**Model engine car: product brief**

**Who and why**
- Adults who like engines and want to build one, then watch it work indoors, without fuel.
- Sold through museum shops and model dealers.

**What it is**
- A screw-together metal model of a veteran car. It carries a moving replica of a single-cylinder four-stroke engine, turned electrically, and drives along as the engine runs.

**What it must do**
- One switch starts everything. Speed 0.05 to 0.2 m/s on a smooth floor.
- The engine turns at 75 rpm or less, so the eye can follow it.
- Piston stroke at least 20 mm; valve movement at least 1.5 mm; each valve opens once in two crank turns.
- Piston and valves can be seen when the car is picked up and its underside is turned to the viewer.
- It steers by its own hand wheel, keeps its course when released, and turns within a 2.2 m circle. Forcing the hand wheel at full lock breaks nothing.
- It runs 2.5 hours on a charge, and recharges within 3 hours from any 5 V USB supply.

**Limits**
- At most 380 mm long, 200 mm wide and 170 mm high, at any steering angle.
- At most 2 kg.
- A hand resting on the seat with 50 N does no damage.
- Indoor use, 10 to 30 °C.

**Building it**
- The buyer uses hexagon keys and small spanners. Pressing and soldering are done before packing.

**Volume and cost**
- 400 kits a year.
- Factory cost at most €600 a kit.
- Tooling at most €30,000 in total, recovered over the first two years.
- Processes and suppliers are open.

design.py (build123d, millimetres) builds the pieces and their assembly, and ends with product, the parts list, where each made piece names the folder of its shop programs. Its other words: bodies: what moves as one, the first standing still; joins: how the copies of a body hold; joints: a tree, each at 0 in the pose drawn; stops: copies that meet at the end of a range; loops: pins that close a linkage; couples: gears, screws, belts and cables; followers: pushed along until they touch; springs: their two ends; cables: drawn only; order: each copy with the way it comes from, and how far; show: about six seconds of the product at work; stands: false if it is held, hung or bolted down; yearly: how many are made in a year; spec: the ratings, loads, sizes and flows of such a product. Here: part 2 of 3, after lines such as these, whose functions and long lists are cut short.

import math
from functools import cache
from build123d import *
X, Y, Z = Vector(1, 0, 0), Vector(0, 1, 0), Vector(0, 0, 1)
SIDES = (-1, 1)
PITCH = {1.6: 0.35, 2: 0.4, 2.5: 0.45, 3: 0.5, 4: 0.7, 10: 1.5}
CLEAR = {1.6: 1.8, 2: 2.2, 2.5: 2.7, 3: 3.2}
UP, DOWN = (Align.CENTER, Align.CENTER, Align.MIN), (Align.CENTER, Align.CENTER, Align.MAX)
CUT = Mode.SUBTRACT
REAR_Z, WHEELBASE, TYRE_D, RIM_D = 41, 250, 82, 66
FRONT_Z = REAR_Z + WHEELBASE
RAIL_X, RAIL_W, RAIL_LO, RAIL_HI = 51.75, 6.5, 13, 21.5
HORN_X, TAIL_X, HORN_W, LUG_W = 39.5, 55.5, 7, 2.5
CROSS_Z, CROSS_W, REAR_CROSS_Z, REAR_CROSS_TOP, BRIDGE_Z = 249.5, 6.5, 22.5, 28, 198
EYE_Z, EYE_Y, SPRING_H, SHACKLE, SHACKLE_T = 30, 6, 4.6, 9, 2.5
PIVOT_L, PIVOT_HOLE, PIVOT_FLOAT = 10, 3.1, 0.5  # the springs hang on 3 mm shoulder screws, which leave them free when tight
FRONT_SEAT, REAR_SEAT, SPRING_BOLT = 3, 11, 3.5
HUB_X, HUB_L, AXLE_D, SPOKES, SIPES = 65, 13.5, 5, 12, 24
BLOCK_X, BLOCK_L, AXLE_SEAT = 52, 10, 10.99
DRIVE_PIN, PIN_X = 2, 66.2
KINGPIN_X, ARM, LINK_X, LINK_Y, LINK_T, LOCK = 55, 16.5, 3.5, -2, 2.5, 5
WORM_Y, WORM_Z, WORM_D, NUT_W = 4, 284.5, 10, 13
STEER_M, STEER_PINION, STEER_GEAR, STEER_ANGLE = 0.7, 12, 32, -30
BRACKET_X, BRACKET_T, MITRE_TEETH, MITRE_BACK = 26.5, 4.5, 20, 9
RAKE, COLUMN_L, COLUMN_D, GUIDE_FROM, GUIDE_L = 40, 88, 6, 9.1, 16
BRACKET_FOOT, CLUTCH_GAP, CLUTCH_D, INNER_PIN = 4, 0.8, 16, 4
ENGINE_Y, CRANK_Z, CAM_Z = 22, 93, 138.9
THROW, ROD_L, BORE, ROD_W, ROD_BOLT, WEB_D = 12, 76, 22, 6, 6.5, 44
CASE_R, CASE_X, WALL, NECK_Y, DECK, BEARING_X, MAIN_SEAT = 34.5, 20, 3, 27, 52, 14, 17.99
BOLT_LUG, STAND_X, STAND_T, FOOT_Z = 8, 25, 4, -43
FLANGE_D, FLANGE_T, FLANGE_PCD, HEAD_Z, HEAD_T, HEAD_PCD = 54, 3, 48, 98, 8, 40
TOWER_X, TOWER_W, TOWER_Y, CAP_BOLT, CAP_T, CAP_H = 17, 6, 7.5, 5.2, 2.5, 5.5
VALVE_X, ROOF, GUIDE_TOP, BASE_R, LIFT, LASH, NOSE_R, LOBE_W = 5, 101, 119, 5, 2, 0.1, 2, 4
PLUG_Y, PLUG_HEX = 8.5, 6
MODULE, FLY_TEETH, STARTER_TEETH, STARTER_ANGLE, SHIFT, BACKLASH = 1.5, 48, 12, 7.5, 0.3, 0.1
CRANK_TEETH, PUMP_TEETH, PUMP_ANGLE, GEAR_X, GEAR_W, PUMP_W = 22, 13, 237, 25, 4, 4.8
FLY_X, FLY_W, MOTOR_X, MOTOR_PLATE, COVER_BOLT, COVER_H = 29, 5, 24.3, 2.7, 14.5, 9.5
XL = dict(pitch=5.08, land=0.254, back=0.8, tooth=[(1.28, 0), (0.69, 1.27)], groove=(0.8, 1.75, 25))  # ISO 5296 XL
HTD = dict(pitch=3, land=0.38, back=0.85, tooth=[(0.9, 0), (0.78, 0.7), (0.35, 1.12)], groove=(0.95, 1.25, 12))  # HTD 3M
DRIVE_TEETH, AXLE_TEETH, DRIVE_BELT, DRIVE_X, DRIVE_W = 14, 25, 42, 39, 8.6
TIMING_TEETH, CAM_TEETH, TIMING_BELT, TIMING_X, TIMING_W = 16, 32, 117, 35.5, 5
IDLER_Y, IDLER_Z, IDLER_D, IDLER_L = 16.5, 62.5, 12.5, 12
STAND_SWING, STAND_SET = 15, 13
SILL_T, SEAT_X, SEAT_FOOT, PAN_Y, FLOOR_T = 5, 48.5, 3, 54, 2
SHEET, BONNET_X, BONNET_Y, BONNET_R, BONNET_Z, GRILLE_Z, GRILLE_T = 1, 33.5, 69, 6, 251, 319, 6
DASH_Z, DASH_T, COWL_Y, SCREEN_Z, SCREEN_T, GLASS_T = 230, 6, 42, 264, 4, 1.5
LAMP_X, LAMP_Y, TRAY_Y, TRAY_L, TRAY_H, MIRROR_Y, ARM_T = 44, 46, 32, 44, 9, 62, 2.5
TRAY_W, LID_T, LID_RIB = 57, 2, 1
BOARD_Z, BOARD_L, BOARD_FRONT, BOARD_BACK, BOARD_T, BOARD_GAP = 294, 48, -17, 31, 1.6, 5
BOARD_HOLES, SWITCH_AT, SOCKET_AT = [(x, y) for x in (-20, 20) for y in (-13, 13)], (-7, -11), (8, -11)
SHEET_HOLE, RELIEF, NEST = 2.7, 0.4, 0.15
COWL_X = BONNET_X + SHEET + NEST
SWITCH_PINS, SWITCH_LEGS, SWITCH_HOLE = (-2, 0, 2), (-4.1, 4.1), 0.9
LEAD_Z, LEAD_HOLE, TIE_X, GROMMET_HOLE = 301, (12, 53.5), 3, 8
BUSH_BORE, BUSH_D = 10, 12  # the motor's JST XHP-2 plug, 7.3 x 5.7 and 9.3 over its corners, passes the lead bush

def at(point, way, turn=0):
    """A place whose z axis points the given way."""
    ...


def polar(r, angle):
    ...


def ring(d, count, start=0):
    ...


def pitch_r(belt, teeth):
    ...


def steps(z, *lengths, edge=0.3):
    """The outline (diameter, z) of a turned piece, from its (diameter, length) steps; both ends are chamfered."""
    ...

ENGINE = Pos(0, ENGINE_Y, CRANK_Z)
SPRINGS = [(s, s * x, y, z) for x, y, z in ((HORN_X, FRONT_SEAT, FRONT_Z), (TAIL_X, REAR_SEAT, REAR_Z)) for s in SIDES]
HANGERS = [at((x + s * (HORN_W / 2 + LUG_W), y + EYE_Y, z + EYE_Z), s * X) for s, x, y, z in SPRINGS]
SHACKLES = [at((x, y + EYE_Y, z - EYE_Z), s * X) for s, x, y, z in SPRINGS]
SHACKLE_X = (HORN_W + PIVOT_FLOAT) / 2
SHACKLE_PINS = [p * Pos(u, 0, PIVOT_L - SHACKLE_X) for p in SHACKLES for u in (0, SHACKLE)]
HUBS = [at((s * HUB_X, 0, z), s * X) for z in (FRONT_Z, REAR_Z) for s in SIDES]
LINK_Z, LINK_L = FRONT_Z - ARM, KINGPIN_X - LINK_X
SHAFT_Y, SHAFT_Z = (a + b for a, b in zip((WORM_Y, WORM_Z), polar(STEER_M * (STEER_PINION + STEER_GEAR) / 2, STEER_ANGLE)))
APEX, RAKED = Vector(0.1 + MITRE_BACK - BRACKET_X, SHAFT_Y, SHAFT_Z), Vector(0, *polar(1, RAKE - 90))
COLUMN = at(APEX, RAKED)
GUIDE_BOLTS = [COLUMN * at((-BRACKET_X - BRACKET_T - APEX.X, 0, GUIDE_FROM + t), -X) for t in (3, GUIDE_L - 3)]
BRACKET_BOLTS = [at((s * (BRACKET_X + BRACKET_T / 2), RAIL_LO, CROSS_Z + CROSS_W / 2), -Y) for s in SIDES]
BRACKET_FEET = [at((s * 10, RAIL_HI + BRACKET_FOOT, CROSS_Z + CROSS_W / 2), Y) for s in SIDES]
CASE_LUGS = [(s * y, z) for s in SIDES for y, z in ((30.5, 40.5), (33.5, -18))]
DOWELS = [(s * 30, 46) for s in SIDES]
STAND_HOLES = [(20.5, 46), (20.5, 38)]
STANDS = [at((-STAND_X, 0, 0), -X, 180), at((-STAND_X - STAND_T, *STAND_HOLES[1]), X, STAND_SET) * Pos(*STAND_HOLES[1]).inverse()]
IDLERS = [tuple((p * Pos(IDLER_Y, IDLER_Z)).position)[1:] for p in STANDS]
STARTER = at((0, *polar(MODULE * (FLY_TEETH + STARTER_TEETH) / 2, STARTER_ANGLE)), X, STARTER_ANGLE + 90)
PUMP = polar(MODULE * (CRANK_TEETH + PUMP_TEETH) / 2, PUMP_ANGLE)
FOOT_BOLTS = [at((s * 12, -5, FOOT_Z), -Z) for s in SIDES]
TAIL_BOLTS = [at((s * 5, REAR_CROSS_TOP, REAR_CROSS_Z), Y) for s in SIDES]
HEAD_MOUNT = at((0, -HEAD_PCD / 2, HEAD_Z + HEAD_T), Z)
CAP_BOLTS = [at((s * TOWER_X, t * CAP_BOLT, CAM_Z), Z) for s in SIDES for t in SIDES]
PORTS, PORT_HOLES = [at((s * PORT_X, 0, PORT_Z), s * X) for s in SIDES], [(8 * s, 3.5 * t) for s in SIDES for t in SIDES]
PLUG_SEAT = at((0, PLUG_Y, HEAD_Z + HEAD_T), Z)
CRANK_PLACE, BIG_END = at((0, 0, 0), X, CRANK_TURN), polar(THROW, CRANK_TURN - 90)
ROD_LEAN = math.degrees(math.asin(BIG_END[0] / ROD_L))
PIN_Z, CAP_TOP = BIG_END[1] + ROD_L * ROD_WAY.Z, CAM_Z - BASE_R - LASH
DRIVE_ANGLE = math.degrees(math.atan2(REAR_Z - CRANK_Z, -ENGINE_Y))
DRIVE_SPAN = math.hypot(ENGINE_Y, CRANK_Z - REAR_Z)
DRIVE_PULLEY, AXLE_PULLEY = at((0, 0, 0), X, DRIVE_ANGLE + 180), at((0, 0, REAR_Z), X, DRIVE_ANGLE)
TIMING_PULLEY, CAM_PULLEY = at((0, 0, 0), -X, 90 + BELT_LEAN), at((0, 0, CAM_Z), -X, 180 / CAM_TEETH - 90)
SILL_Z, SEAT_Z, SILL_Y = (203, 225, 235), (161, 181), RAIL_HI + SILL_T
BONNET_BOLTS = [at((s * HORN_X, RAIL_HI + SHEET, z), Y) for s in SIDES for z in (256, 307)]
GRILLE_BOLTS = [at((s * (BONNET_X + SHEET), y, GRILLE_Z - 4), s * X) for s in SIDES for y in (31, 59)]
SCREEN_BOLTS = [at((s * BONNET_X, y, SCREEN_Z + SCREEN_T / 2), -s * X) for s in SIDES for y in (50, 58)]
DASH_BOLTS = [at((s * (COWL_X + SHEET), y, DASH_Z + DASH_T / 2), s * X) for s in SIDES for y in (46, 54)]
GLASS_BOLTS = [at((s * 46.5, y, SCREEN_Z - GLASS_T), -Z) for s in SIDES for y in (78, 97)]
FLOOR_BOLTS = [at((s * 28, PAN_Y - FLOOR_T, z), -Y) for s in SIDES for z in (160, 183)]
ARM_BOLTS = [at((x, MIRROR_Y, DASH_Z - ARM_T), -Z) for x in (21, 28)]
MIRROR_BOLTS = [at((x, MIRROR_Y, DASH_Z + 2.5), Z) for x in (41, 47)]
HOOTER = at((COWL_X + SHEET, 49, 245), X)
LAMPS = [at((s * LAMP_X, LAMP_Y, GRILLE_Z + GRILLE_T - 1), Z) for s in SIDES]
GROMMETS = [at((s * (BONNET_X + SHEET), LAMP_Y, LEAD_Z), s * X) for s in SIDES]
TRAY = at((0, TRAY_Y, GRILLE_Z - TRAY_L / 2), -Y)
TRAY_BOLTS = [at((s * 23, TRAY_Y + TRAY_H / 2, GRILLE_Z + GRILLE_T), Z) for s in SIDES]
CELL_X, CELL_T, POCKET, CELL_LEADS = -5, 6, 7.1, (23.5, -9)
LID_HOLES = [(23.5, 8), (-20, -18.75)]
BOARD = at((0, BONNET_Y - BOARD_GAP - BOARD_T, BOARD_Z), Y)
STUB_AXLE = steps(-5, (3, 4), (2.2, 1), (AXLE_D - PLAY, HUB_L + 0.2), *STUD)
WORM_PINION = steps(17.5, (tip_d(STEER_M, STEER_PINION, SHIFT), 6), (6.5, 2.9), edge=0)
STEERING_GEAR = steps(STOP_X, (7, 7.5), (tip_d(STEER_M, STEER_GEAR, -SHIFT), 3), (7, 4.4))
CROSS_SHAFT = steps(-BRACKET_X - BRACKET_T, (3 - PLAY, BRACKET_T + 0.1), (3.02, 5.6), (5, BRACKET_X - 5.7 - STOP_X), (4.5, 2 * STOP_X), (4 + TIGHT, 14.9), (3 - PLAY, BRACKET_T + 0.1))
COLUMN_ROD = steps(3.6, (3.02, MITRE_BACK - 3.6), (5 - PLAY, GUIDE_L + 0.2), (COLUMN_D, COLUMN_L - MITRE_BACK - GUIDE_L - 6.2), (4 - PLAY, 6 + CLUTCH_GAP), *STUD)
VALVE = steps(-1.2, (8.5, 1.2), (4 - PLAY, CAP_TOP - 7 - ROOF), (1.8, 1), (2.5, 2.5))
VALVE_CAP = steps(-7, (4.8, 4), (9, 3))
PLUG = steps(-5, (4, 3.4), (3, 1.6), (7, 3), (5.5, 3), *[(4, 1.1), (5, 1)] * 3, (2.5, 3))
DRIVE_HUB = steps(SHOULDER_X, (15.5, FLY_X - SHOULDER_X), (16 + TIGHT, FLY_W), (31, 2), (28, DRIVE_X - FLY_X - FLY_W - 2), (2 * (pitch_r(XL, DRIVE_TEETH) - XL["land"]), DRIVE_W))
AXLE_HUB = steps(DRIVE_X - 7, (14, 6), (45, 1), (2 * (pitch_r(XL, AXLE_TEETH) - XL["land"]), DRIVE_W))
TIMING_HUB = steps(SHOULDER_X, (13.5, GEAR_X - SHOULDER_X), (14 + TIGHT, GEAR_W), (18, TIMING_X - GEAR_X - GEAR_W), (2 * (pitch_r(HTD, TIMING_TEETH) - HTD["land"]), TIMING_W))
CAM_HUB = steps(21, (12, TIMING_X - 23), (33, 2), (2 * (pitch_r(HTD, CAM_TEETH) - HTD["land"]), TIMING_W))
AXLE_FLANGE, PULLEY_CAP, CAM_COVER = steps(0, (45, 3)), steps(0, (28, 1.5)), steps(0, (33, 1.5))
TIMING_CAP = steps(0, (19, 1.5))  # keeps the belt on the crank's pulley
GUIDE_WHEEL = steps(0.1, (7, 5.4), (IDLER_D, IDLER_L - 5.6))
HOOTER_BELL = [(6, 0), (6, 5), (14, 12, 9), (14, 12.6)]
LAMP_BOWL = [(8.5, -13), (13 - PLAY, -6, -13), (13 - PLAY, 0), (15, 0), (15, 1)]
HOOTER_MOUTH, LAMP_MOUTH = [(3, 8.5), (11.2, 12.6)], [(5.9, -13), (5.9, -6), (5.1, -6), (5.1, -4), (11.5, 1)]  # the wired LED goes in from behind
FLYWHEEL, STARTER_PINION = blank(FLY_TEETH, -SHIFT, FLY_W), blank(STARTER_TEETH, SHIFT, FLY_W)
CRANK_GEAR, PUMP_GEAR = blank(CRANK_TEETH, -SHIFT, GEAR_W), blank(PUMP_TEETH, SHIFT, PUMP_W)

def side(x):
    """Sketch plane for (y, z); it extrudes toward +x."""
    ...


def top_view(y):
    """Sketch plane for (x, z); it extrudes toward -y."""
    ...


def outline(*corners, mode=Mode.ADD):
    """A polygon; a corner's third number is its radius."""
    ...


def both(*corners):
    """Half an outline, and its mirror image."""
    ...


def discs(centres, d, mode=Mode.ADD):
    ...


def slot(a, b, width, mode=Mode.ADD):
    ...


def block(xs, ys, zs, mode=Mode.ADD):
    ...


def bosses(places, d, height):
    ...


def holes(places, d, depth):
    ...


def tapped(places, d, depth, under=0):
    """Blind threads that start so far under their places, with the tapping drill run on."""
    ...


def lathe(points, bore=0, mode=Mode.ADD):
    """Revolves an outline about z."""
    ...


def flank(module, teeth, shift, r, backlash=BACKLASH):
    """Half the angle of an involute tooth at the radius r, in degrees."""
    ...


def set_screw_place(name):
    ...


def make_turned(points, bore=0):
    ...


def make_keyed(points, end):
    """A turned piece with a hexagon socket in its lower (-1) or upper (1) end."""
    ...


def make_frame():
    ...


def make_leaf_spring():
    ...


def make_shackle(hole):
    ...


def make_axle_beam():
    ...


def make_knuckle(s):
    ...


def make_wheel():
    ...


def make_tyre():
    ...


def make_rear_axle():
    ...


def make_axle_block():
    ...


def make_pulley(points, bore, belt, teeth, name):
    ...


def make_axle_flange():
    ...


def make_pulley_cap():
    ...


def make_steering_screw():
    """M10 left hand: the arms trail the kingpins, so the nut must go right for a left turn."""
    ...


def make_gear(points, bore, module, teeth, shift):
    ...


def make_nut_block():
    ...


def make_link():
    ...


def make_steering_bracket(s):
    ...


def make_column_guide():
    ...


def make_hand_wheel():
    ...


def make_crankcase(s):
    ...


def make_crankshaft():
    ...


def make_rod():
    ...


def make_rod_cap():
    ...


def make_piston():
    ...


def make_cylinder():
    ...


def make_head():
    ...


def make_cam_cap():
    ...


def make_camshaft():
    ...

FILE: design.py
def make_valve_cap():
    with BuildPart() as cap:
        lathe(VALVE_CAP)
        tapped([at((0, 0, -7), -Z)], 2.5, 4.3)
    return cap.part


def make_plug():
    with BuildPart() as plug:
        lathe(PLUG)
        with BuildSketch():
            Circle(5)
            add(hexagon(PLUG_HEX), mode=CUT)
        extrude(amount=3, mode=CUT)
    return plug.part

def make_port_flange():
    with BuildPart() as flange:
        with BuildSketch():
            RectangleRounded(22, 13, 2.5)
            discs(PORT_HOLES, CLEAR[2], CUT)
            Circle(2, mode=CUT)
        extrude(amount=3)
    return flange.part


def make_stand():
    (y, high), (_, low) = STAND_HOLES
    with BuildPart() as stand:
        with BuildSketch():
            outline((y - 3, low - 3.5, 2), (y + 3.5, low - 3.5, 2), (y + 6, high + 1, 4), (IDLER_Y + 3, IDLER_Z + 3.5, 1.5), (IDLER_Y - 3.5, IDLER_Z + 3.5, 1.5), (y - 4.5, high + 4, 10))
            discs([(y, low)], CLEAR[2.5], CUT)
            SlotArc(Edge.make_three_point_arc(*[Vector(y, low) + polar(high - low, 90 - f * STAND_SWING) for f in (0, 0.5, 1)]), 2.9, mode=CUT)
            discs([(IDLER_Y, IDLER_Z)], 3, CUT)
        extrude(amount=STAND_T)
    return stand.part


def make_flywheel():
    with BuildPart() as wheel:
        add(make_gear(FLYWHEEL, 16, MODULE, FLY_TEETH, -SHIFT))
        holes([Pos(*p, FLY_W) for p in ring(47, 8, 22.5)], 12, FLY_W)
    return wheel.part


def make_starter_pinion():
    with BuildPart() as pinion:
        add(make_gear(STARTER_PINION, 0, MODULE, STARTER_TEETH, SHIFT))
        with BuildSketch():  # D bore for the N20 motor's 3 mm shaft
            Circle(1.52)
            outline(*both((2, 1.02), (2, 2)), mode=CUT)
        extrude(amount=FLY_W, mode=CUT)
    return pinion.part


def make_pinion_cover():
    legs = [(s * COVER_BOLT, 0) for s in SIDES]
    with BuildPart() as cover:
        with BuildSketch(Plane.XY.offset(COVER_H)):
            Circle(11)
            slot(*legs, 5.5)
            Circle(1.8, mode=CUT)
            for angle in (30, 150, 270):
                slot(polar(6.5, angle - 22), polar(6.5, angle + 22), 4, CUT)
        extrude(amount=-1.8)
        bosses([Pos(*p) for p in legs], 5.5, COVER_H)
        holes([Pos(*p, COVER_H) for p in legs], CLEAR[2], COVER_H)
    return cover.part


def make_engine_mount():
    top = CRANK_Z + FOOT_Z
    with BuildPart() as mount:
        with BuildSketch(Plane.XY.offset(top)):
            outline(*both((18, 12, 3), (18, 22, 3), (11, 26, 3.2), (11, REAR_CROSS_TOP + 4)))
        extrude(amount=-4)
        block((-11, 11), (REAR_CROSS_TOP, REAR_CROSS_TOP + 4), (REAR_CROSS_Z - 4.5, top))
        with BuildSketch(Plane.XY.offset(top)):  # rib
            outline(*both((3, 12), (3, REAR_CROSS_TOP, 3.2), (7, REAR_CROSS_TOP), (7, REAR_CROSS_TOP + 1)))
        extrude(amount=-14)
        holes([ENGINE * p * Pos(0, 0, 4) for p in FOOT_BOLTS], CLEAR[2.5], 4)
        with BuildSketch(top_view(REAR_CROSS_TOP + 4)):  # slots take up the cast frame's length
            for p in TAIL_BOLTS:
                slot((p.position.X, REAR_CROSS_Z - 0.75), (p.position.X, REAR_CROSS_Z + 0.75), CLEAR[2.5])
        extrude(amount=4, mode=CUT)
    return mount.part


# Body
def make_sill():
    with BuildPart() as sill:
        with BuildSketch():
            outline((-3.25, 148, 1), (3.25, 148, 1), (3.25, 246, 5), (-3.25, 246, 1))
            discs([(0, z) for z in SILL_Z + SEAT_Z], CLEAR[2.5], CUT)
        extrude(amount=SILL_T)
    return sill.part


@cache
def seat_casting():
    with BuildPart() as seat:
        with BuildSketch(side(0)):
            outline((SILL_Y, 146), (72, 146, 4), (72, 154, 3), (63, 157, 8), (60, 180, 30), (56, 196, 9), (SILL_Y, 196))
        extrude(amount=SEAT_X, both=True)
        block((3 - SEAT_X, SEAT_X - 3), (SILL_Y, PAN_Y), (146, 196), CUT)
        block((3 - SEAT_X, SEAT_X - 3), (PAN_Y + 4.5, 72), (151, 196), CUT)
        block((3 - SEAT_X, SEAT_X - 3), (PAN_Y, 72), (189, 196), CUT)
        for x in range(-36, 37, 12):  # pleats
            block((x - 0.8, x + 0.8), (PAN_Y + 3.9, 72), (151, 196), CUT)
        for s in SIDES:
            block((s * SEAT_X, s * (RAIL_X + RAIL_W / 2)), (SILL_Y, SILL_Y + SEAT_FOOT), (150, 192))
            with BuildSketch(side(s * SEAT_X)):  # sunk panel and ornament
                outline((42, 191, 1), (44, 161, 1), (56, 161, 1), (54, 186, 3))
                discs([(46, 154.5), (51, 154.5)], 3.5)
            extrude(amount=-s * 0.6, mode=CUT)
    return seat.part


def make_seat():
    with BuildPart() as seat:
        add(seat_casting())
        holes([at((s * RAIL_X, SILL_Y, z), -Y) for s in SIDES for z in SEAT_Z], CLEAR[2.5], SEAT_FOOT)
        holes(FLOOR_BOLTS, 2, FLOOR_T + 5)
    return seat.part


def make_floor():
    with BuildPart() as floor:
        with BuildSketch(top_view(PAN_Y)):
            outline(*both((45, 147, 1), (45, 189, 2), (33, 196, 5), (33, 226, 2)))
        extrude(amount=FLOOR_T)
        holes(FLOOR_BOLTS, CLEAR[2], FLOOR_T)
    return floor.part


def arch(layer, bottom, mode=Mode.ADD, higher=0, wider=0):
    """The bonnet's inside section, grown by so many sheets."""
    grown = layer * SHEET
    outline(*both((BONNET_X + grown + wider, bottom), (BONNET_X + grown + wider, BONNET_Y + grown + higher, BONNET_R + grown)), mode=mode)


def make_bonnet():
    edge = HORN_X + 4
    with BuildPart() as bonnet:
        with BuildSketch(Plane.XY.offset(BONNET_Z)):
            outer = [(edge, RAIL_HI + SHEET), (BONNET_X + SHEET, RAIL_HI + SHEET, SHEET), (BONNET_X + SHEET, BONNET_Y + SHEET, BONNET_R + SHEET)]
            inner = [(BONNET_X, BONNET_Y, BONNET_R), (BONNET_X, RAIL_HI, 2 * SHEET), (edge, RAIL_HI)]
            outline(*both(*outer[::-1], *inner[::-1]))
        extrude(amount=GRILLE_Z - BONNET_Z)
        holes(BONNET_BOLTS, SHEET_HOLE + 0.5, SHEET)
        holes(GRILLE_BOLTS + SCREEN_BOLTS, SHEET_HOLE, SHEET)
        holes(GROMMETS, GROMMET_HOLE, SHEET)  # the lamps' plugs pass here
        top = BOARD * Pos(0, 0, BOARD_T + BOARD_GAP + SHEET)
        holes([top * Pos(*p) for p in BOARD_HOLES], 2.4, SHEET)
        with BuildSketch(Plane(top)):  # switch and charging socket
            with Locations(SWITCH_AT):
                RectangleRounded(5.5, 3, 0.5)
            with Locations(SOCKET_AT):
                RectangleRounded(13, 9, 1)
        extrude(amount=-SHEET, mode=CUT)
    return bonnet.part


def make_cowl():
    with BuildPart() as cowl:
        with BuildSketch(Plane.XY.offset(DASH_Z)):
            arch(2, COWL_Y, wider=NEST)
            arch(1, COWL_Y, CUT, wider=NEST)
        extrude(amount=SCREEN_Z + SCREEN_T + 2 - DASH_Z)
        holes(DASH_BOLTS + SCREEN_BOLTS + [HOOTER], SHEET_HOLE, 2 * SHEET + NEST)
    return cowl.part


def make_dash():
    with BuildPart() as dash:
        with BuildSketch(Plane.XY.offset(DASH_Z)):
            arch(1, COWL_Y, higher=-RELIEF)
            slot((APEX.X, 30), (APEX.X, 59), COLUMN_D + 2, CUT)  # the steering column passes here
            discs([LEAD_HOLE], BUSH_D + 0.2, CUT)  # keeps the motor's leads off the camshaft
        extrude(amount=DASH_T)
        tapped(DASH_BOLTS, 2, 5, SHEET + NEST)
        holes(ARM_BOLTS, 2, ARM_T + DASH_T)
    return dash.part


def make_mirror_arm():
    with BuildPart() as arm:
        with BuildSketch(Plane.XY.offset(DASH_Z)):
            outline((17, MIRROR_Y - 6, 2), (51, MIRROR_Y - 6, 2), (51, MIRROR_Y + 4, 2), (17, MIRROR_Y + 4, 2))
        extrude(amount=-ARM_T)
        holes(ARM_BOLTS, CLEAR[2], ARM_T)
        holes(MIRROR_BOLTS, 2, 5)
    return arm.part

def make_mirror():
    centre = (68, MIRROR_Y)
    with BuildPart() as mirror:
        with BuildSketch(Plane.XY.offset(DASH_Z)):
            slot(*[(p.position.X, MIRROR_Y) for p in MIRROR_BOLTS], 7)
            slot((47, MIRROR_Y), centre, 3.5)
        extrude(amount=2.5)
        bosses([Pos(*centre, DASH_Z - 2)], 14, 2)
        bosses([Pos(*centre, DASH_Z)], 5, 4.5)
        holes(MIRROR_BOLTS, CLEAR[2], 2.5)
    return mirror.part


def make_hooter():
    with BuildPart() as hooter:
        lathe(HOOTER_BELL)
        lathe(HOOTER_MOUTH, mode=CUT)
        holes([Pos(0, 0, 9)], 2, 9)
    return hooter.part


def make_lamp():
    with BuildPart() as lamp:
        lathe(LAMP_BOWL)
        lathe(LAMP_MOUTH, mode=CUT)
    return lamp.part


def make_windscreen():
    inner = COWL_X + SHEET + NEST
    with BuildPart() as screen:
        with BuildSketch(Plane.XY.offset(SCREEN_Z)):
            outline(*both((inner + 7.5, 46, 2), (inner + 7.5, 64, 4), (50, 70, 4), (50, 105, 4)))
            arch(2, 40, CUT, RELIEF, 2 * NEST)
            outline(*both((inner + 0.8, 46), (inner, 47.5)), mode=CUT)  # lead-in
            outline(*both((43, 76, 3), (43, 99, 3)), mode=CUT)
        extrude(amount=SCREEN_T)
        holes(SCREEN_BOLTS, 2, 10)
        holes(GLASS_BOLTS, 2, GLASS_T + SCREEN_T)
    return screen.part


def make_glass():
    with BuildPart() as glass:
        with BuildSketch(Plane.XY.offset(SCREEN_Z)):
            outline(*both((49.8, 73, 2), (49.8, 102, 2)))
        extrude(amount=-GLASS_T)
        holes(GLASS_BOLTS, 2.4, GLASS_T)
    return glass.part


def make_grille():
    with BuildPart() as grille:
        with BuildSketch(Plane.XY.offset(GRILLE_Z)):
            arch(1, RAIL_HI)
            for s in SIDES:  # ears for the lamps
                slot((s * 30, LAMP_Y), (s * LAMP_X, LAMP_Y), 17)
        extrude(amount=GRILLE_T)
        holes([p * Pos(0, 0, 1) for p in LAMPS], 15.5, 1)
        holes(LAMPS, 13, GRILLE_T)
        with BuildSketch(Plane.XY.offset(GRILLE_Z)):  # slots
            for x in range(-24, 25, 6):
                slot((x, 44), (x, 62), 3.2)
        extrude(amount=GRILLE_T, mode=CUT)
        for s in SIDES:  # cheeks that enter the bonnet
            block((s * (BONNET_X - 4.5), s * (BONNET_X - NEST)), (RAIL_HI + 2.5, BONNET_Y - BONNET_R), (GRILLE_Z - 8, GRILLE_Z))
        holes(GRILLE_BOLTS, 2, SHEET + 4.5)
        holes(TRAY_BOLTS, CLEAR[2], GRILLE_T)
    return grille.part


def make_cell_tray():
    with BuildPart() as tray:
        with BuildSketch():
            RectangleRounded(TRAY_W, TRAY_L, 2)
        extrude(amount=-TRAY_H)
        with BuildSketch():  # room for a 603040 pouch cell to swell, and a notch for its leads
            with Locations((CELL_X, 0)):
                RectangleRounded(43.5, 31, 1.6)
            slot((15, CELL_LEADS[1]), CELL_LEADS, 5)
        extrude(amount=-POCKET, mode=CUT)
        with BuildSketch():  # its JST PH plug passes here
            with Locations(CELL_LEADS):
                RectangleRounded(6, 7.5, 1.6)
        extrude(amount=-TRAY_H, mode=CUT)
        holes([Pos(*p) for p in LID_HOLES], 2, TRAY_H)
        tapped([TRAY.inverse() * p for p in TRAY_BOLTS], 2, 4.7, GRILLE_T)
    return tray.part


def make_cell_cover():
    rings = [(8.5, 5.5), (8.5, 13)]
    with BuildPart() as cover:
        with BuildSketch():
            RectangleRounded(TRAY_W, TRAY_L - 1, 2)
            with Locations((-20.5, 6)):  # window
                RectangleRounded(10, 17, 1.6, mode=CUT)
            discs(LID_HOLES, CLEAR[2], CUT)
        extrude(amount=LID_T)
        with BuildSketch(Plane.XY.offset(LID_T)):  # raised band, ring bosses and their ribs
            with Locations((-7.5, 0)):
                Rectangle(15, TRAY_L - 1)
            discs(rings, 8)
            slot(rings[1], (8.5, 20), 1.5)
            slot((8.5, 20), (17, 20), 1.5)
            slot((17, 20), (17, 2), 1.5)
            discs(rings, 4.5, CUT)
        extrude(amount=LID_RIB)
    return cover.part


def make_board():
    with BuildPart() as board:
        with BuildSketch():
            outline(*both((BOARD_L / 2, BOARD_FRONT), (BOARD_L / 2, BOARD_BACK)))
            discs(BOARD_HOLES, CLEAR[2], CUT)
            discs([(SWITCH_AT[0] + x, SWITCH_AT[1]) for x in SWITCH_PINS], SWITCH_HOLE, CUT)
            discs([(SWITCH_AT[0] + x, SWITCH_AT[1]) for x in SWITCH_LEGS], 1.5, CUT)
        extrude(amount=BOARD_T)
    return board.part


# Bought parts
HEADS = {1.6: (3, 1.5), 2: (3.8, 1.5), 2.5: (4.5, 2), 3: (5.5, 2.5)}  # ISO 4762: head and key


def socket(z, key, depth):
    extrude(Plane.XY.offset(z) * hexagon(key), -depth, mode=CUT)


def hexagon(across):
    return Face(Wire.make_polygon(ring(across / math.cos(math.pi / 6), 6)))


@cache
def make_screw(d, length):
    head, key = HEADS[d]
    with BuildPart() as screw:
        lathe(steps(-length, (d, length), (head, d), edge=d / 10))
        socket(d, key, 0.55 * d)
    return screw.part


@cache
def make_button_screw(length):
    with BuildPart() as screw:
        lathe([(2, -length), (2.5, 0.25 - length), (2.5, 0), (4.7, 0), (4.7, 0.2), (1.9, 1.4, -2.6)])
        socket(1.4, 1.5, 1)
    return screw.part


@cache
def make_shoulder_screw(d, length, thread, reach):
    with BuildPart() as screw:
        lathe(steps(-length - reach, (thread, reach), (d - 0.03, length), (d + 2, thread), edge=0.2))
        socket(thread, thread - 0.5, thread / 2)
    return screw.part


@cache
def make_set_screw(length):
    with BuildPart() as screw:
        lathe([(2.3, -length), (3, 0.36 - length), (3, 0)])
        socket(0, 1.5, 1.2)
    return screw.part


@cache
def make_nut(d, across, height):
    with BuildPart() as nut:
        extrude(hexagon(across), height)
        holes([Pos(0, 0, height)], d, height)
    return nut.part


def make_lock_nut():
    with BuildPart() as nut:
        add(make_nut(3, 5.5, 2.4))
        lathe([(5.2, 2.4), (5.2, 3.5), (4.4, 4)], 3)
    return nut.part


def make_grommet():
    return make_turned(steps(-1.8, (12, 1.8), (GROMMET_HOLE, SHEET), (12, 1.8)), 5)


def make_cable_tie():
    with BuildPart() as tie:
        lathe([(14, 0), (14, 2.5)], 12)
        block((-2.5, 2.5), (-10.1, -6.5), (-1.1, 3.6))
    return tie.part


@cache
def make_ring(bore, d, length):
    return make_turned([(d, 0), (d, length)], bore)


def make_wave_washer():  # as fitted, 0.4 lower than when free
    thick = 0.2
    wave = lambda d: Edge.make_spline([(*polar(d / 2, a), (CLUTCH_GAP - thick) * math.cos(math.radians(1.5 * a)) ** 2) for a in range(0, 360, 10)], periodic=True)
    with BuildPart() as washer:
        extrude(Face.make_surface_from_curves(wave(10.2), wave(CLUTCH_D)), thick, dir=Z)
    return washer.part


def make_pad():  # squeezed from 2 mm, it presses the cell against the cover and lets it swell
    with BuildPart() as pad:
        Box(30, 24, POCKET - CELL_T, align=UP)
    return pad.part


def make_pin(d, length):
    return make_turned(steps(0, (d, length), edge=d / 10))


def make_mitre_gear():
    """Module 0.5; the pitch cone's apex is the origin."""
    r, spur = MITRE_TEETH / 4, MITRE_TEETH * math.sqrt(2)
    wall = [(math.tan(math.pi / 4 + math.atan(h / (r * math.sqrt(2)))), flank(0.5, spur, 0, spur / 4 + h) * math.sqrt(2)) for h in (-0.62, -0.3, 0, 0.25, 0.5)]
    tooth = [(u, -a) for u, a in wall] + wall[::-1]
    star = [polar(u, a + 360 * k / MITRE_TEETH) for k in range(MITRE_TEETH) for u, a in tooth]
    with BuildPart() as gear:
        add(Solid.make_loft([Wire.make_polygon([(x * z, y * z, z) for x, y in star]) for z in (3, MITRE_BACK)], ruled=True))
        lathe([(6.4, 3.6), (7.2, 3.3), (10.7, 4.65), (8, 6), (8, MITRE_BACK)], 3, Mode.INTERSECT)
    return gear.part


def make_belt(form, wheels, teeth, width):
    """A toothed belt round (centre, pitch radius) wheels, anticlockwise; an idler on its back has a negative radius."""
    ends, runs = list(zip(wheels, wheels[1:] + wheels[:1])), []
    headings = [math.atan2(b[1] - a[1], b[0] - a[0]) - math.asin((rb - ra) / math.dist(a, b)) for (a, ra), (b, rb) in ends]
    on = lambda c, r, t: Vector(c[0] + r * math.sin(t), c[1] - r * math.cos(t))
    for ((a, ra), (b, rb)), t0, t1 in zip(ends, headings[-1:] + headings, headings):
        wrap = (t1 - t0) % math.tau if ra > 0 else -((t0 - t1) % math.tau)
        runs.append((ra * wrap, lambda f, h, a=a, r=ra, t=t0, w=wrap: on(a, r + h, t + f * w)))
        runs.append(((on(b, rb, t1) - on(a, ra, t1)).length, lambda f, h, a=a, b=b, ra=ra, rb=rb, t=t1: on(a, ra + h, t) * (1 - f) + on(b, rb + h, t) * f))
    total = sum(length for length, _ in runs)

    def point(s, h):
        s = (s + runs[0][0] / 2) % total
        for length, place in runs:
            if s <= length:
                return place(s / length, h)
            s -= length

    tooth = [(-u, h) for u, h in form["tooth"]] + form["tooth"][::-1]
    back = [Edge.make_line(p(0, form["back"]), p(1, form["back"])) if k % 2 else Edge.make_three_point_arc(*[p(f, form["back"]) for f in (0, 0.5, 1)]) for k, (_, p) in enumerate(runs)]
    inside = Wire.make_polygon([point(k * total / teeth + u, -form["land"] - h) for k in range(teeth) for u, h in tooth])
    with BuildPart() as belt:
        extrude(Face(Wire(back), [inside]), width / 2, both=True)
    return belt.part


def make_motor():
    with BuildPart() as motor:
        block((-6, 6), (-5, 5), (-9, 0))
        with BuildSketch(Plane.XY.offset(-9)):
            Circle(6)
            Rectangle(12, 10, mode=Mode.INTERSECT)
        extrude(amount=-15)
        bosses([Pos()], 4, 0.8)
        holes([Pos(0, 0, 1)], 3.06, 3)
        holes([Pos(s * 4.5, 0) for s in SIDES], 1.6, 2.2)
        for s in SIDES:  # terminals
            block((s * 3.8, s * 4.2), (-0.9, 0.9), (-27, -24))
    return motor.part


def make_motor_shaft():
    with BuildPart() as shaft:
        lathe([(3, -1.9), (3, 10)])
        block((-2, 2), (1, 2), (1, 10), CUT)
    return shaft.part


def make_cell():
    with BuildPart() as cell:
        Box(41.5, 30, CELL_T, align=UP)
        fillet(cell.edges(), 1.2)
    return cell.part


def make_led():
    with BuildPart() as led:
        lathe([(5.8, 0), (5.8, 1), (5, 1), (5, 6.1), (0.3, 8.6, -2.5)])
        for s in SIDES:
            block((s, s * 1.5), (-0.25, 0.25), (-4, 0))
    return led.part


def make_switch():
    with BuildPart() as body:
        Box(8.6, 4.4, 4.5, align=UP)
        block((-2.1, 2.1), (-0.85, 0.85), (3.5, 4.5), CUT)
        for x in SWITCH_PINS + SWITCH_LEGS:
            block((x - 0.2, x + 0.2), (-0.3, 0.3), (-3, 0))
    return body.part


def make_switch_lever():
    with BuildPart() as lever:
        block((-1.9, 0.1), (-0.75, 0.75), (3.55, 8.5))
    return lever.part


def copies(name, *numbers):
    """copies("Pin", 3) is Pin-1 to Pin-3, and copies("Pin", 2, 3) is Pin-2 and Pin-3."""
    return [f"{name}-{k}" for k in range(numbers[0] if len(numbers) > 1 else 1, numbers[-1] + 1)]


if __name__ == "__main__":
    on_x = lambda x, y, z, turn=0: at((x, y, z), X, turn)
    timing_wheels = [((0, 0), pitch_r(HTD, TIMING_TEETH)), (IDLERS[1], -IDLER_D / 2 - HTD["back"]), ((0, CAM_Z), pitch_r(HTD, CAM_TEETH)), (IDLERS[0], -IDLER_D / 2 - HTD["back"])]
    drive_wheels = [((0, 0), pitch_r(XL, DRIVE_TEETH)), (polar(DRIVE_SPAN, DRIVE_ANGLE), pitch_r(XL, AXLE_TEETH))]
    idlers = [ENGINE * at((-STAND_X - STAND_T, *p), -X) for p in IDLERS]
    spring_bolts = [at((x, y + SPRING_H, z + t * SPRING_BOLT), Y) for s, x, y, z in SPRINGS for t in SIDES]
    valves = [ENGINE * Pos(s * VALVE_X, 0, 0) for s in SIDES]
    mains = [ENGINE * at((s * BEARING_X, 0, 0), s * X) for s in SIDES]
    blocks = [at((s * BLOCK_X, 0, REAR_Z), s * X) for s in SIDES]
    links = [Pos(s * LINK_X, LINK_Y, LINK_Z) * at((0, 0, 0), Y, 90 - 90 * s) for s in SIDES]
    big_end, drive_end, timing_end = ENGINE * on_x(0, *BIG_END, ROD_LEAN), Pos(0, 0, DRIVE_X + DRIVE_W), Pos(0, 0, TIMING_X + TIMING_W)
    starter, switch = ENGINE * STARTER, BOARD * Pos(*SWITCH_AT, BOARD_T)
    wheel, tyre, leaf_spring, mitre_gear = make_wheel(), make_tyre(), make_leaf_spring(), make_mitre_gear()
    assembly = Compound(children=[
        Pos() * make_frame(),  # Frame
        *[Pos(x, y, z) * Rot(0, 90, 0) * leaf_spring for s, x, y, z in SPRINGS],  # Leaf spring
        *[p * Pos(0, 0, PIVOT_FLOAT) * make_shoulder_screw(3, PIVOT_L, 2, 3) for p in HANGERS],  # Hanger screw
        *[p * Pos(0, 0, SHACKLE_X) * make_shackle(PIVOT_HOLE) for p in SHACKLES],  # Outer shackle
        *[p * Pos(0, 0, -SHACKLE_X - SHACKLE_T) * make_shackle(2) for p in SHACKLES],  # Inner shackle
        *[p * make_shoulder_screw(3, PIVOT_L, 2, 3) for p in SHACKLE_PINS],  # Shackle screw
        *[p * make_ring(2.2, 5, 0.3) for p in spring_bolts],  # Spring screw washer
        *[p * Pos(0, 0, 0.3) * make_screw(2, 8) for p in spring_bolts],  # Spring screw
        Pos(0, 0, FRONT_Z) * make_axle_beam(),  # Axle beam
        Pos(-KINGPIN_X, 0, FRONT_Z) * make_knuckle(-1),  # Timing side knuckle
        Pos(KINGPIN_X, 0, FRONT_Z) * make_knuckle(1),  # Flywheel side knuckle
        *[at((s * KINGPIN_X, -9, FRONT_Z), -Y) * make_shoulder_screw(4, 14, 3, 4) for s in SIDES],  # Kingpin
        *[p * make_keyed(STUB_AXLE, 1) for p in HUBS[:2]],  # Stub axle
        *[p * wheel for p in HUBS],  # Wheel
        *[p * Pos(0, 0, 6.5) * tyre for p in HUBS],  # Tyre
        *[p * Pos(0, 0, HUB_L + gap) * make_ring(3.2, 9, 0.8) for p, gap in zip(HUBS, (0.2, 0.2, 0, 0))],  # Wheel washer
        *[p * Pos(0, 0, HUB_L + gap + 0.8) * make_lock_nut() for p, gap in zip(HUBS, (0.2, 0.2, 0, 0))],  # Wheel nut
        on_x(0, 0, REAR_Z) * make_rear_axle(),  # Rear axle
        *[p * at((-5, 0, PIN_X - HUB_X), X) * make_pin(DRIVE_PIN, 10) for p in HUBS[2:]],  # Drive pin
        *[p * make_axle_block() for p in blocks],  # Axle block
        *[p * Pos(0, 0, BLOCK_L - 5) * make_ring(7.2, 11, 5) for p in blocks],  # Axle bearing outer ring
        *[p * Pos(0, 0, BLOCK_L - 5) * make_ring(5, 6.9, 5) for p in blocks],  # Axle bearing inner ring
        *[p * Pos(0, 0, BLOCK_L) * make_ring(5.1, 6.9, HUB_X - BLOCK_X - BLOCK_L) for p in blocks],  # Axle spacer
        AXLE_PULLEY * make_pulley(AXLE_HUB, AXLE_D + 1.02, XL, AXLE_TEETH, "axle"),  # Axle pulley
        AXLE_PULLEY * set_screw_place("axle") * make_set_screw(3),  # Axle set screw
        AXLE_PULLEY * drive_end * make_axle_flange(),  # Axle pulley flange
        *[AXLE_PULLEY * at((*p, DRIVE_X - 1), -Z) * make_screw(2, 12) for p in ring(24, 3, 60)],  # Flange screw
        ENGINE * on_x(DRIVE_X + DRIVE_W / 2, 0, 0) * make_belt(XL, drive_wheels, DRIVE_BELT, 7.9),  # Drive belt
        Pos() * make_steering_bracket(-1),  # Timing side bracket
        Pos() * make_steering_bracket(1),  # Flywheel side bracket
        *[p * make_screw(2, 12) for p in BRACKET_BOLTS],  # Bracket screw
        *[p * make_screw(2.5, 8) for p in BRACKET_FEET],  # Bracket foot screw
        on_x(0, WORM_Y, WORM_Z) * make_steering_screw(),  # Steering screw
        on_x(0, WORM_Y, WORM_Z, STEER_ANGLE) * make_gear(WORM_PINION, 4, STEER_M, STEER_PINION, SHIFT),  # Steering pinion
        on_x(0, SHAFT_Y, SHAFT_Z, STEER_ANGLE + 180 / STEER_GEAR) * make_gear(STEERING_GEAR, 4, STEER_M, STEER_GEAR, -SHIFT),  # Steering gear
        on_x(0, SHAFT_Y, SHAFT_Z) * make_turned(CROSS_SHAFT),  # Cross shaft
        *[p * mitre_gear for p in (at(APEX, -X, 90 - RAKE + 180 / MITRE_TEETH), COLUMN)],  # Mitre gear

        COLUMN * make_keyed(COLUMN_ROD, 1),  # Steering column
        COLUMN * make_column_guide(),  # Column guide
        *[p * make_screw(2, 8) for p in GUIDE_BOLTS],  # Guide screw
        COLUMN * Pos(0, 0, COLUMN_L - 6) * make_hand_wheel(),  # Hand wheel
        COLUMN * Pos(0, 0, COLUMN_L) * make_wave_washer(),  # Clutch wave washer
        COLUMN * Pos(0, 0, COLUMN_L + CLUTCH_GAP) * make_ring(3.2, CLUTCH_D, 0.8),  # Clutch washer
        COLUMN * Pos(0, 0, COLUMN_L + CLUTCH_GAP + 0.8) * make_lock_nut(),  # Clutch nut
        Pos(0, WORM_Y, WORM_Z) * make_nut_block(),  # Nut block
        *[p * make_link() for p in links],  # Link
        *[p * at((0, 0, -INNER_PIN), -Z) * make_shoulder_screw(3, INNER_PIN, 2, 2.5) for p in links],  # Inner link screw
        *[p * Pos(LINK_L, 0, 2.8) * make_shoulder_screw(3, 3, 2, 2.5) for p in links],  # Outer link screw
        ENGINE * make_crankcase(1),  # Flywheel side crankcase
        ENGINE * make_crankcase(-1),  # Timing side crankcase
        *[ENGINE * on_x(BOLT_LUG, *p) * make_screw(3, 16) for p in CASE_LUGS],  # Case screw
        *[ENGINE * on_x(-6, *p) * make_pin(3, 10) for p in DOWELS],  # Case dowel
        *[p * make_ring(14.2, 18, 4) for p in mains],  # Main bearing outer ring
        *[p * make_ring(12, 13.9, 4) for p in mains],  # Main bearing inner ring
        ENGINE * CRANK_PLACE * make_crankshaft(),  # Crankshaft
        big_end * make_rod(),  # Connecting rod
        big_end * make_rod_cap(),  # Rod cap
        *[big_end * at((s * ROD_BOLT, -4, 0), -Y) * make_screw(2, 8) for s in SIDES],  # Rod screw
        ENGINE * Pos(0, 0, PIN_Z) * make_piston(),  # Piston
        ENGINE * on_x(-10, 0, PIN_Z) * make_pin(4, 18),  # Piston pin
        ENGINE * Rot(0, 0, -90) * make_cylinder(),  # Cylinder
        *[ENGINE * Pos(*p, DECK + FLANGE_T) * make_screw(2.5, 6) for p in ring(FLANGE_PCD, 4, 45)],  # Cylinder screw
        ENGINE * make_head(),  # Head
        *[ENGINE * Pos(*p, HEAD_Z + HEAD_T) * make_screw(2.5, 12) for p in ring(HEAD_PCD, 4, 45)],  # Head screw
        *[p * Pos(0, 0, ROOF) * make_keyed(VALVE, -1) for p in valves],  # Valve
        *[p * Pos(0, 0, CAP_TOP) * make_valve_cap() for p in valves],  # Valve cap
        *[p * Pos(0, 0, GUIDE_TOP) * make_ring(5.2, 6, CAP_TOP - 3 - GUIDE_TOP) for p in valves],  # Valve spring
        ENGINE * PLUG_SEAT * make_plug(),  # Mock plug
        *[ENGINE * p * make_port_flange() for p in PORTS],  # Port flange
        *[ENGINE * p * Pos(*q, 3) * make_screw(2, 6) for p in PORTS for q in PORT_HOLES],  # Port screw
        ENGINE * on_x(0, 0, CAM_Z) * make_camshaft(),  # Camshaft
        *[ENGINE * on_x(s * TOWER_X, 0, CAM_Z) * make_cam_cap() for s in SIDES],  # Cam cap
        *[ENGINE * p * Pos(0, 0, CAP_T) * make_screw(2, 6) for p in CAP_BOLTS],  # Cam cap screw
        ENGINE * CAM_PULLEY * make_pulley(CAM_HUB, 6, HTD, CAM_TEETH, "cam"),  # Cam pulley
        ENGINE * CAM_PULLEY * set_screw_place("cam") * make_set_screw(3),  # Cam set screw
        ENGINE * CAM_PULLEY * timing_end * make_turned(CAM_COVER, CLEAR[3]),  # Cam pulley cover
        ENGINE * CAM_PULLEY * timing_end * Pos(0, 0, 1.5) * make_screw(3, 6),  # Cam cover screw with thread lock
        ENGINE * TIMING_PULLEY * make_pulley(TIMING_HUB, 8, HTD, TIMING_TEETH, "timing"),  # Timing pulley
        ENGINE * TIMING_PULLEY * set_screw_place("timing") * make_set_screw(5),  # Timing set screw
        ENGINE * TIMING_PULLEY * timing_end * make_turned(TIMING_CAP, CLEAR[3]),  # Timing pulley cap
        ENGINE * TIMING_PULLEY * timing_end * Pos(0, 0, 1.5) * make_screw(3, 6),  # Timing cap screw with thread lock
        ENGINE * on_x(-TIMING_X - TIMING_W / 2, 0, 0) * make_belt(HTD, timing_wheels, TIMING_BELT, 4),  # Timing belt
        ENGINE * on_x(-GEAR_X - GEAR_W, 0, 0, PUMP_ANGLE) * make_gear(CRANK_GEAR, 14, MODULE, CRANK_TEETH, -SHIFT),  # Crank gear
        ENGINE * on_x(-GEAR_X - PUMP_W, *PUMP, PUMP_ANGLE) * make_gear(PUMP_GEAR, 4, MODULE, PUMP_TEETH, SHIFT),  # Pump gear
        ENGINE * at((-GEAR_X - PUMP_W - 0.1, *PUMP), -X) * make_shoulder_screw(4, 5, 3, 4),  # Pump gear screw
        *[ENGINE * p * make_stand() for p in STANDS],  # Guide stand
        *[ENGINE * at((-STAND_X - STAND_T, s * y, z), -X) * make_screw(2.5, 8) for s in SIDES for y, z in STAND_HOLES],  # Stand screw
        *[p * make_turned(GUIDE_WHEEL, 4) for p in idlers],  # Guide wheel
        *[p * Pos(0, 0, IDLER_L) * make_shoulder_screw(4, IDLER_L, 3, 4) for p in idlers],  # Guide wheel screw
        ENGINE * DRIVE_PULLEY * make_pulley(DRIVE_HUB, 10, XL, DRIVE_TEETH, "drive"),  # Drive pulley
        ENGINE * DRIVE_PULLEY * set_screw_place("drive") * make_set_screw(3),  # Drive set screw
        ENGINE * DRIVE_PULLEY * drive_end * make_pulley_cap(),  # Pulley cap
        *[ENGINE * DRIVE_PULLEY * drive_end * Pos(*p, 1.5) * make_screw(2, 6) for p in ring(5, 2, 90)],  # Pulley cap screw
        ENGINE * on_x(FLY_X, 0, 0) * make_flywheel(),  # Flywheel
        starter * Pos(0, 0, MOTOR_X) * make_motor(),  # Gear motor
        starter * Pos(0, 0, MOTOR_X) * Rot(0, 0, 180 / STARTER_TEETH) * make_motor_shaft(),  # Motor shaft
        *[starter * Pos(s * 4.5, 0, MOTOR_X + MOTOR_PLATE) * make_screw(1.6, 4) for s in SIDES],  # Motor screw
        starter * Pos(0, 0, TIE_X) * make_cable_tie(),  # Cable tie
        starter * Pos(0, 0, FLY_X) * Rot(0, 0, 180 / STARTER_TEETH) * make_starter_pinion(),  # Starter pinion
        starter * Pos(0, 0, MOTOR_X + MOTOR_PLATE) * make_pinion_cover(),  # Pinion cover
        *[starter * Pos(s * COVER_BOLT, 0, MOTOR_X + MOTOR_PLATE + COVER_H) * make_screw(2, 12) for s in SIDES],  # Pinion cover screw
        Pos() * make_engine_mount(),  # Engine mount
        *[p * Pos(0, 0, 4) * make_screw(2.5, 8) for p in [ENGINE * p for p in FOOT_BOLTS] + TAIL_BOLTS],  # Mount screw
        ENGINE * HEAD_MOUNT * Pos(0, 0, 2) * make_screw(2.5, 6),  # Bridge screw
        *[p * make_sill() for p in (at((-RAIL_X, RAIL_HI, 0), Y, 180), at((RAIL_X, SILL_Y, 0), -Y))],  # Sill
        *[at((s * RAIL_X, SILL_Y, z), Y) * make_button_screw(12) for s in SIDES for z in SILL_Z],  # Sill screw
        Pos() * make_seat(),  # Seat
        *[at((s * RAIL_X, SILL_Y + SEAT_FOOT, z), Y) * make_button_screw(12) for s in SIDES for z in SEAT_Z],  # Seat screw
        Pos() * make_floor(),  # Floor plate
        *[p * make_screw(2, 6) for p in FLOOR_BOLTS],  # Floor screw
        Pos() * make_bonnet(),  # Bonnet
        *[p * make_button_screw(6) for p in BONNET_BOLTS],  # Bonnet screw
        *[p * Pos(0, 0, -SHEET) * make_grommet() for p in GROMMETS],  # Grommet
        Pos() * make_cowl(),  # Cowl
        Pos() * make_dash(),  # Dash
        *[p * make_screw(2, 5) for p in DASH_BOLTS],  # Dash screw
        Pos(*LEAD_HOLE, DASH_Z) * make_ring(BUSH_BORE, BUSH_D, DASH_T),  # Lead bush
        Pos() * make_windscreen(),  # Windscreen frame
        *[p * make_screw(2, 6) for p in SCREEN_BOLTS],  # Windscreen screw
        Pos() * make_glass(),  # Windscreen pane
        *[p * make_screw(2, 5) for p in GLASS_BOLTS],  # Pane screw
        Pos() * make_mirror_arm(),  # Mirror arm
        *[p * make_screw(2, 6) for p in ARM_BOLTS],  # Mirror arm screw
        Pos() * make_mirror(),  # Mirror
        *[p * make_screw(2, 5) for p in MIRROR_BOLTS],  # Mirror screw
        HOOTER * make_hooter(),  # Hooter
        HOOTER * at((0, 0, -SHEET), -Z) * make_screw(2, 5),  # Hooter screw
        Pos() * make_grille(),  # Grille
        *[p * make_screw(2, 5) for p in GRILLE_BOLTS],  # Grille screw
        *[p * make_lamp() for p in LAMPS],  # Lamp bowl
        *[p * Pos(0, 0, -7) * make_led() for p in LAMPS],  # Headlamp LED
        TRAY * make_cell_tray(),  # Cell tray
        *[p * make_screw(2, 10) for p in TRAY_BOLTS],  # Tray screw
        TRAY * Pos(CELL_X - 2.5, 0, -POCKET) * make_pad(),  # Foam pad
        TRAY * Pos(CELL_X - 0.5, 0, -CELL_T) * make_cell(),  # Cell
        TRAY * make_cell_cover(),  # Cell cover
        *[TRAY * Pos(*p, LID_T) * make_screw(2, 6) for p in LID_HOLES],  # Cell cover screw
        BOARD * make_board(),  # Circuit board
        *[BOARD * Pos(*p, BOARD_T) * make_ring(2.2, 4, BOARD_GAP) for p in BOARD_HOLES],  # Board spacer
        *[BOARD * Pos(*p, BOARD_T + BOARD_GAP + SHEET) * make_screw(2, 10) for p in BOARD_HOLES],  # Board screw
        *[BOARD * at((*p, 0), -Z) * make_nut(2, 4, 1.6) for p in BOARD_HOLES],  # Board nut
        switch * make_switch(),  # Switch
        switch * make_switch_lever(),  # Switch lever
    ])

ALLOY, SHEET_ALLOY, CAST_ALLOY, STAINLESS = "aluminium 6061-T6", "aluminium 5052-H32", "aluminium A356", "stainless steel 303"
RED, BLUE, BLACK, BRIGHT, CHAMPAGNE = "#b8222c anodised aluminium", "#1782b4 anodised aluminium", "#222226 anodised aluminium", "aluminium", "#d9cbb8 paint"
MADE = {
    (ALLOY, RED): "Wheel, Camshaft, Cam pulley cover, Guide stand, Crankshaft, Piston",
    (ALLOY, BLUE): "Steering screw, Guide wheel, Pump gear",
    (ALLOY, BLACK): "Axle beam, Timing side knuckle, Flywheel side knuckle, Steering pinion, Engine mount, Mirror, Hooter, Lamp bowl, Hand wheel, Sill, Dash",
    (ALLOY, BRIGHT): "Axle block, Axle pulley, Axle pulley flange, Timing side bracket, Flywheel side bracket, Steering gear, Column guide, Nut block, Link, Connecting rod, Rod cap, Valve cap, Mock plug, Port flange, "
                     "Cam cap, Cam pulley, Timing pulley, Timing pulley cap, Drive pulley, Pulley cap, Pinion cover, Grille, Windscreen frame, Mirror arm",
    (ALLOY, "#7d8190 anodised aluminium"): "Flywheel",
    (ALLOY, "#d9cbb8 anodised aluminium"): "Cylinder",
    (CAST_ALLOY, "#b8222c paint"): "Frame",
    (CAST_ALLOY, CHAMPAGNE): "Flywheel side crankcase, Timing side crankcase, Head",
    (CAST_ALLOY, "#4a4545 paint"): "Seat",
    (SHEET_ALLOY, BLACK): "Floor plate, Bonnet",
    ("ABS", "#2a2a2e plastic"): "Cell tray, Cell cover",
    (SHEET_ALLOY, "#d9cbb8 anodised aluminium"): "Cowl",
    (SHEET_ALLOY, BRIGHT): "Outer shackle, Inner shackle",
    (STAINLESS, "stainless steel"): "Stub axle, Rear axle, Cross shaft, Steering column",
    ("brass C360", "nickel"): "Valve, Starter pinion, Crank gear",
    ("stainless steel 304", "stainless steel"): "Valve spring",
    ("acetal (POM)", "black plastic"): "Leaf spring",
    ("rubber NR", "#2b2b30 rubber"): "Tyre",
    ("acrylic", "clear"): "Windscreen pane",
    ("FR4", "black"): "Circuit board",
}
STANDARD = {
    "ISO4762 M1.6x4": "Motor screw", "ISO4762 M2x10": "Board screw, Tray screw",
    "ISO4762 M2x5": "Dash screw, Pane screw, Mirror screw, Hooter screw, Grille screw",
    "ISO4762 M2x6": "Port screw, Pulley cap screw, Floor screw, Windscreen screw, Mirror arm screw, Cam cap screw, Cell cover screw",
    "ISO4762 M2x8": "Spring screw, Guide screw, Rod screw",
    "ISO4762 M2x12": "Flange screw, Bracket screw, Pinion cover screw",
    "ISO4762 M2.5x6": "Cylinder screw, Bridge screw", "ISO4762 M2.5x8": "Stand screw, Mount screw, Bracket foot screw", "ISO4762 M2.5x12": "Head screw",
    "ISO4762 M3x6": "Cam cover screw with thread lock, Timing cap screw with thread lock", "ISO4762 M3x16": "Case screw",
    "ISO7380 M2.5x6": "Bonnet screw", "ISO7380 M2.5x12": "Sill screw, Seat screw",
    "ISO4026 M3x3": "Cam set screw, Drive set screw, Axle set screw", "ISO4026 M3x5": "Timing set screw",
    "ISO4032 M2": "Board nut", "ISO10511 M3": "Wheel nut, Clutch nut", "ISO7089 M2": "Spring screw washer",
    "ISO2338 2x10": "Drive pin", "ISO2338 3x10": "Case dowel", "ISO2338 4x18": "Piston pin",
    "BEARING 685": "Axle bearing outer ring, Axle bearing inner ring", "LED 5": "Headlamp LED",
}


def thread(male, d, start, end, x=0, y=0):
    return {"male": male, "d": d, "pitch": PITCH[d], "from": [x, y, start], "to": [x, y, end]}


def unit(name, material, finish, grams, **more):
    return {"bought": name, "material": material, "finish": finish, "grams": grams, **more}


def shoulder_screw(d, length, size, reach):
    return unit(f"shoulder screw {d} x {length}, M{size}", "stainless steel", "stainless steel", round(d * d * (length + 8) / 160, 1), threads=[thread(True, size, -length, -length - reach)])


MOTOR, MAIN_BEARING, SWITCH = "N20 gear motor, 3 V 0.6 W, 200 rpm, 0.6 A stalled, 3 mm D shaft", "ball bearing 6701, 12 x 18 x 4", "slide switch SPDT, 8.6 x 4.4, 2 mm travel, lever 4"
pieces = {name: {"folder": name.lower().replace(" ", "_"), "material": material, "finish": finish} for (material, finish), names in MADE.items() for name in names.split(", ")}
pieces |= {name: {"bought": size, **({"material": "stainless steel", "finish": "stainless steel"} if size[:4] == "ISO4" or size[:4] == "ISO7" else {})} for size, names in STANDARD.items() for name in names.split(", ")}

pieces |= {
    "Kingpin": shoulder_screw(4, 14, 3, 4), "Guide wheel screw": shoulder_screw(4, IDLER_L, 3, 4), "Pump gear screw": shoulder_screw(4, 5, 3, 4),
    "Inner link screw": shoulder_screw(3, INNER_PIN, 2, 2.5), "Outer link screw": shoulder_screw(3, 3, 2, 2.5),  # the links float up with the axle on the inner ones
    "Hanger screw": shoulder_screw(3, PIVOT_L, 2, 3), "Shackle screw": shoulder_screw(3, PIVOT_L, 2, 3),
    "Wheel washer": unit("large washer M3, ISO 7093", "stainless steel", "stainless steel", 0.35), "Clutch washer": unit("penny washer M3, 16 x 0.8", "stainless steel", "stainless steel", 1.2),
    "Clutch wave washer": unit("wave spring washer 10 x 16 x 0.2, free height 1.2, 30 N at 0.8", "spring steel", "bright steel", 0.19, flexible=True),
    "Foam pad": unit("self-adhesive foam pad 30 x 24 x 2", "foam", "black foam", 0.1, flexible=True),
    "Axle spacer": unit("spacer sleeve 5 x 7 x 3", "brass", "nickel", 0.4), "Board spacer": unit("spacer sleeve M2 x 5", "PA6", "black plastic", 0.05),
    "Main bearing outer ring": unit(MAIN_BEARING, "steel", "steel", 2), "Main bearing inner ring": unit(MAIN_BEARING, "steel", "steel", 1),
    "Grommet": unit("rubber grommet for an 8 mm hole, 8 x 5, 1 mm panel", "rubber", "black rubber", 0.5, flexible=True),
    "Lead bush": unit(f"plastic sleeve {BUSH_BORE} x {BUSH_D} x {DASH_T}", "PVC", "black plastic", 0.3), "Cable tie": unit("cable tie 2.5 x 100, nylon, 80 N", "pa66", "black plastic", 0.3, flexible=True),
    "Mitre gear": unit("mitre gear, module 0.5, 20 teeth, bore 3", "brass", "nickel", 2),
    "Drive belt": unit("timing belt 84XL, 7.9 wide, endless, 42 teeth", "rubber", "black rubber", 4, flexible=True),
    "Timing belt": unit("timing belt HTD 351-3M, 4 wide, endless, 117 teeth", "rubber", "black rubber", 3, flexible=True),
    "Gear motor": unit(MOTOR, "steel", "brass", 8.5, threads=[thread(False, 1.6, 0, -1.5, s * 4.5) for s in SIDES]), "Motor shaft": unit(MOTOR, "steel", "steel", 0.6),
    "Cell": unit("lithium polymer pouch cell 603040, 3.7 V, 700 mAh, with protection board and leads", "aluminium foil", "#55565c plastic", 14),
    "Switch": unit(SWITCH, "zinc steel", "zinc steel", 0.4), "Switch lever": unit(SWITCH, "pom", "black plastic", 0.04),
}
pieces["Cowl"]["inside"] = "black paint"
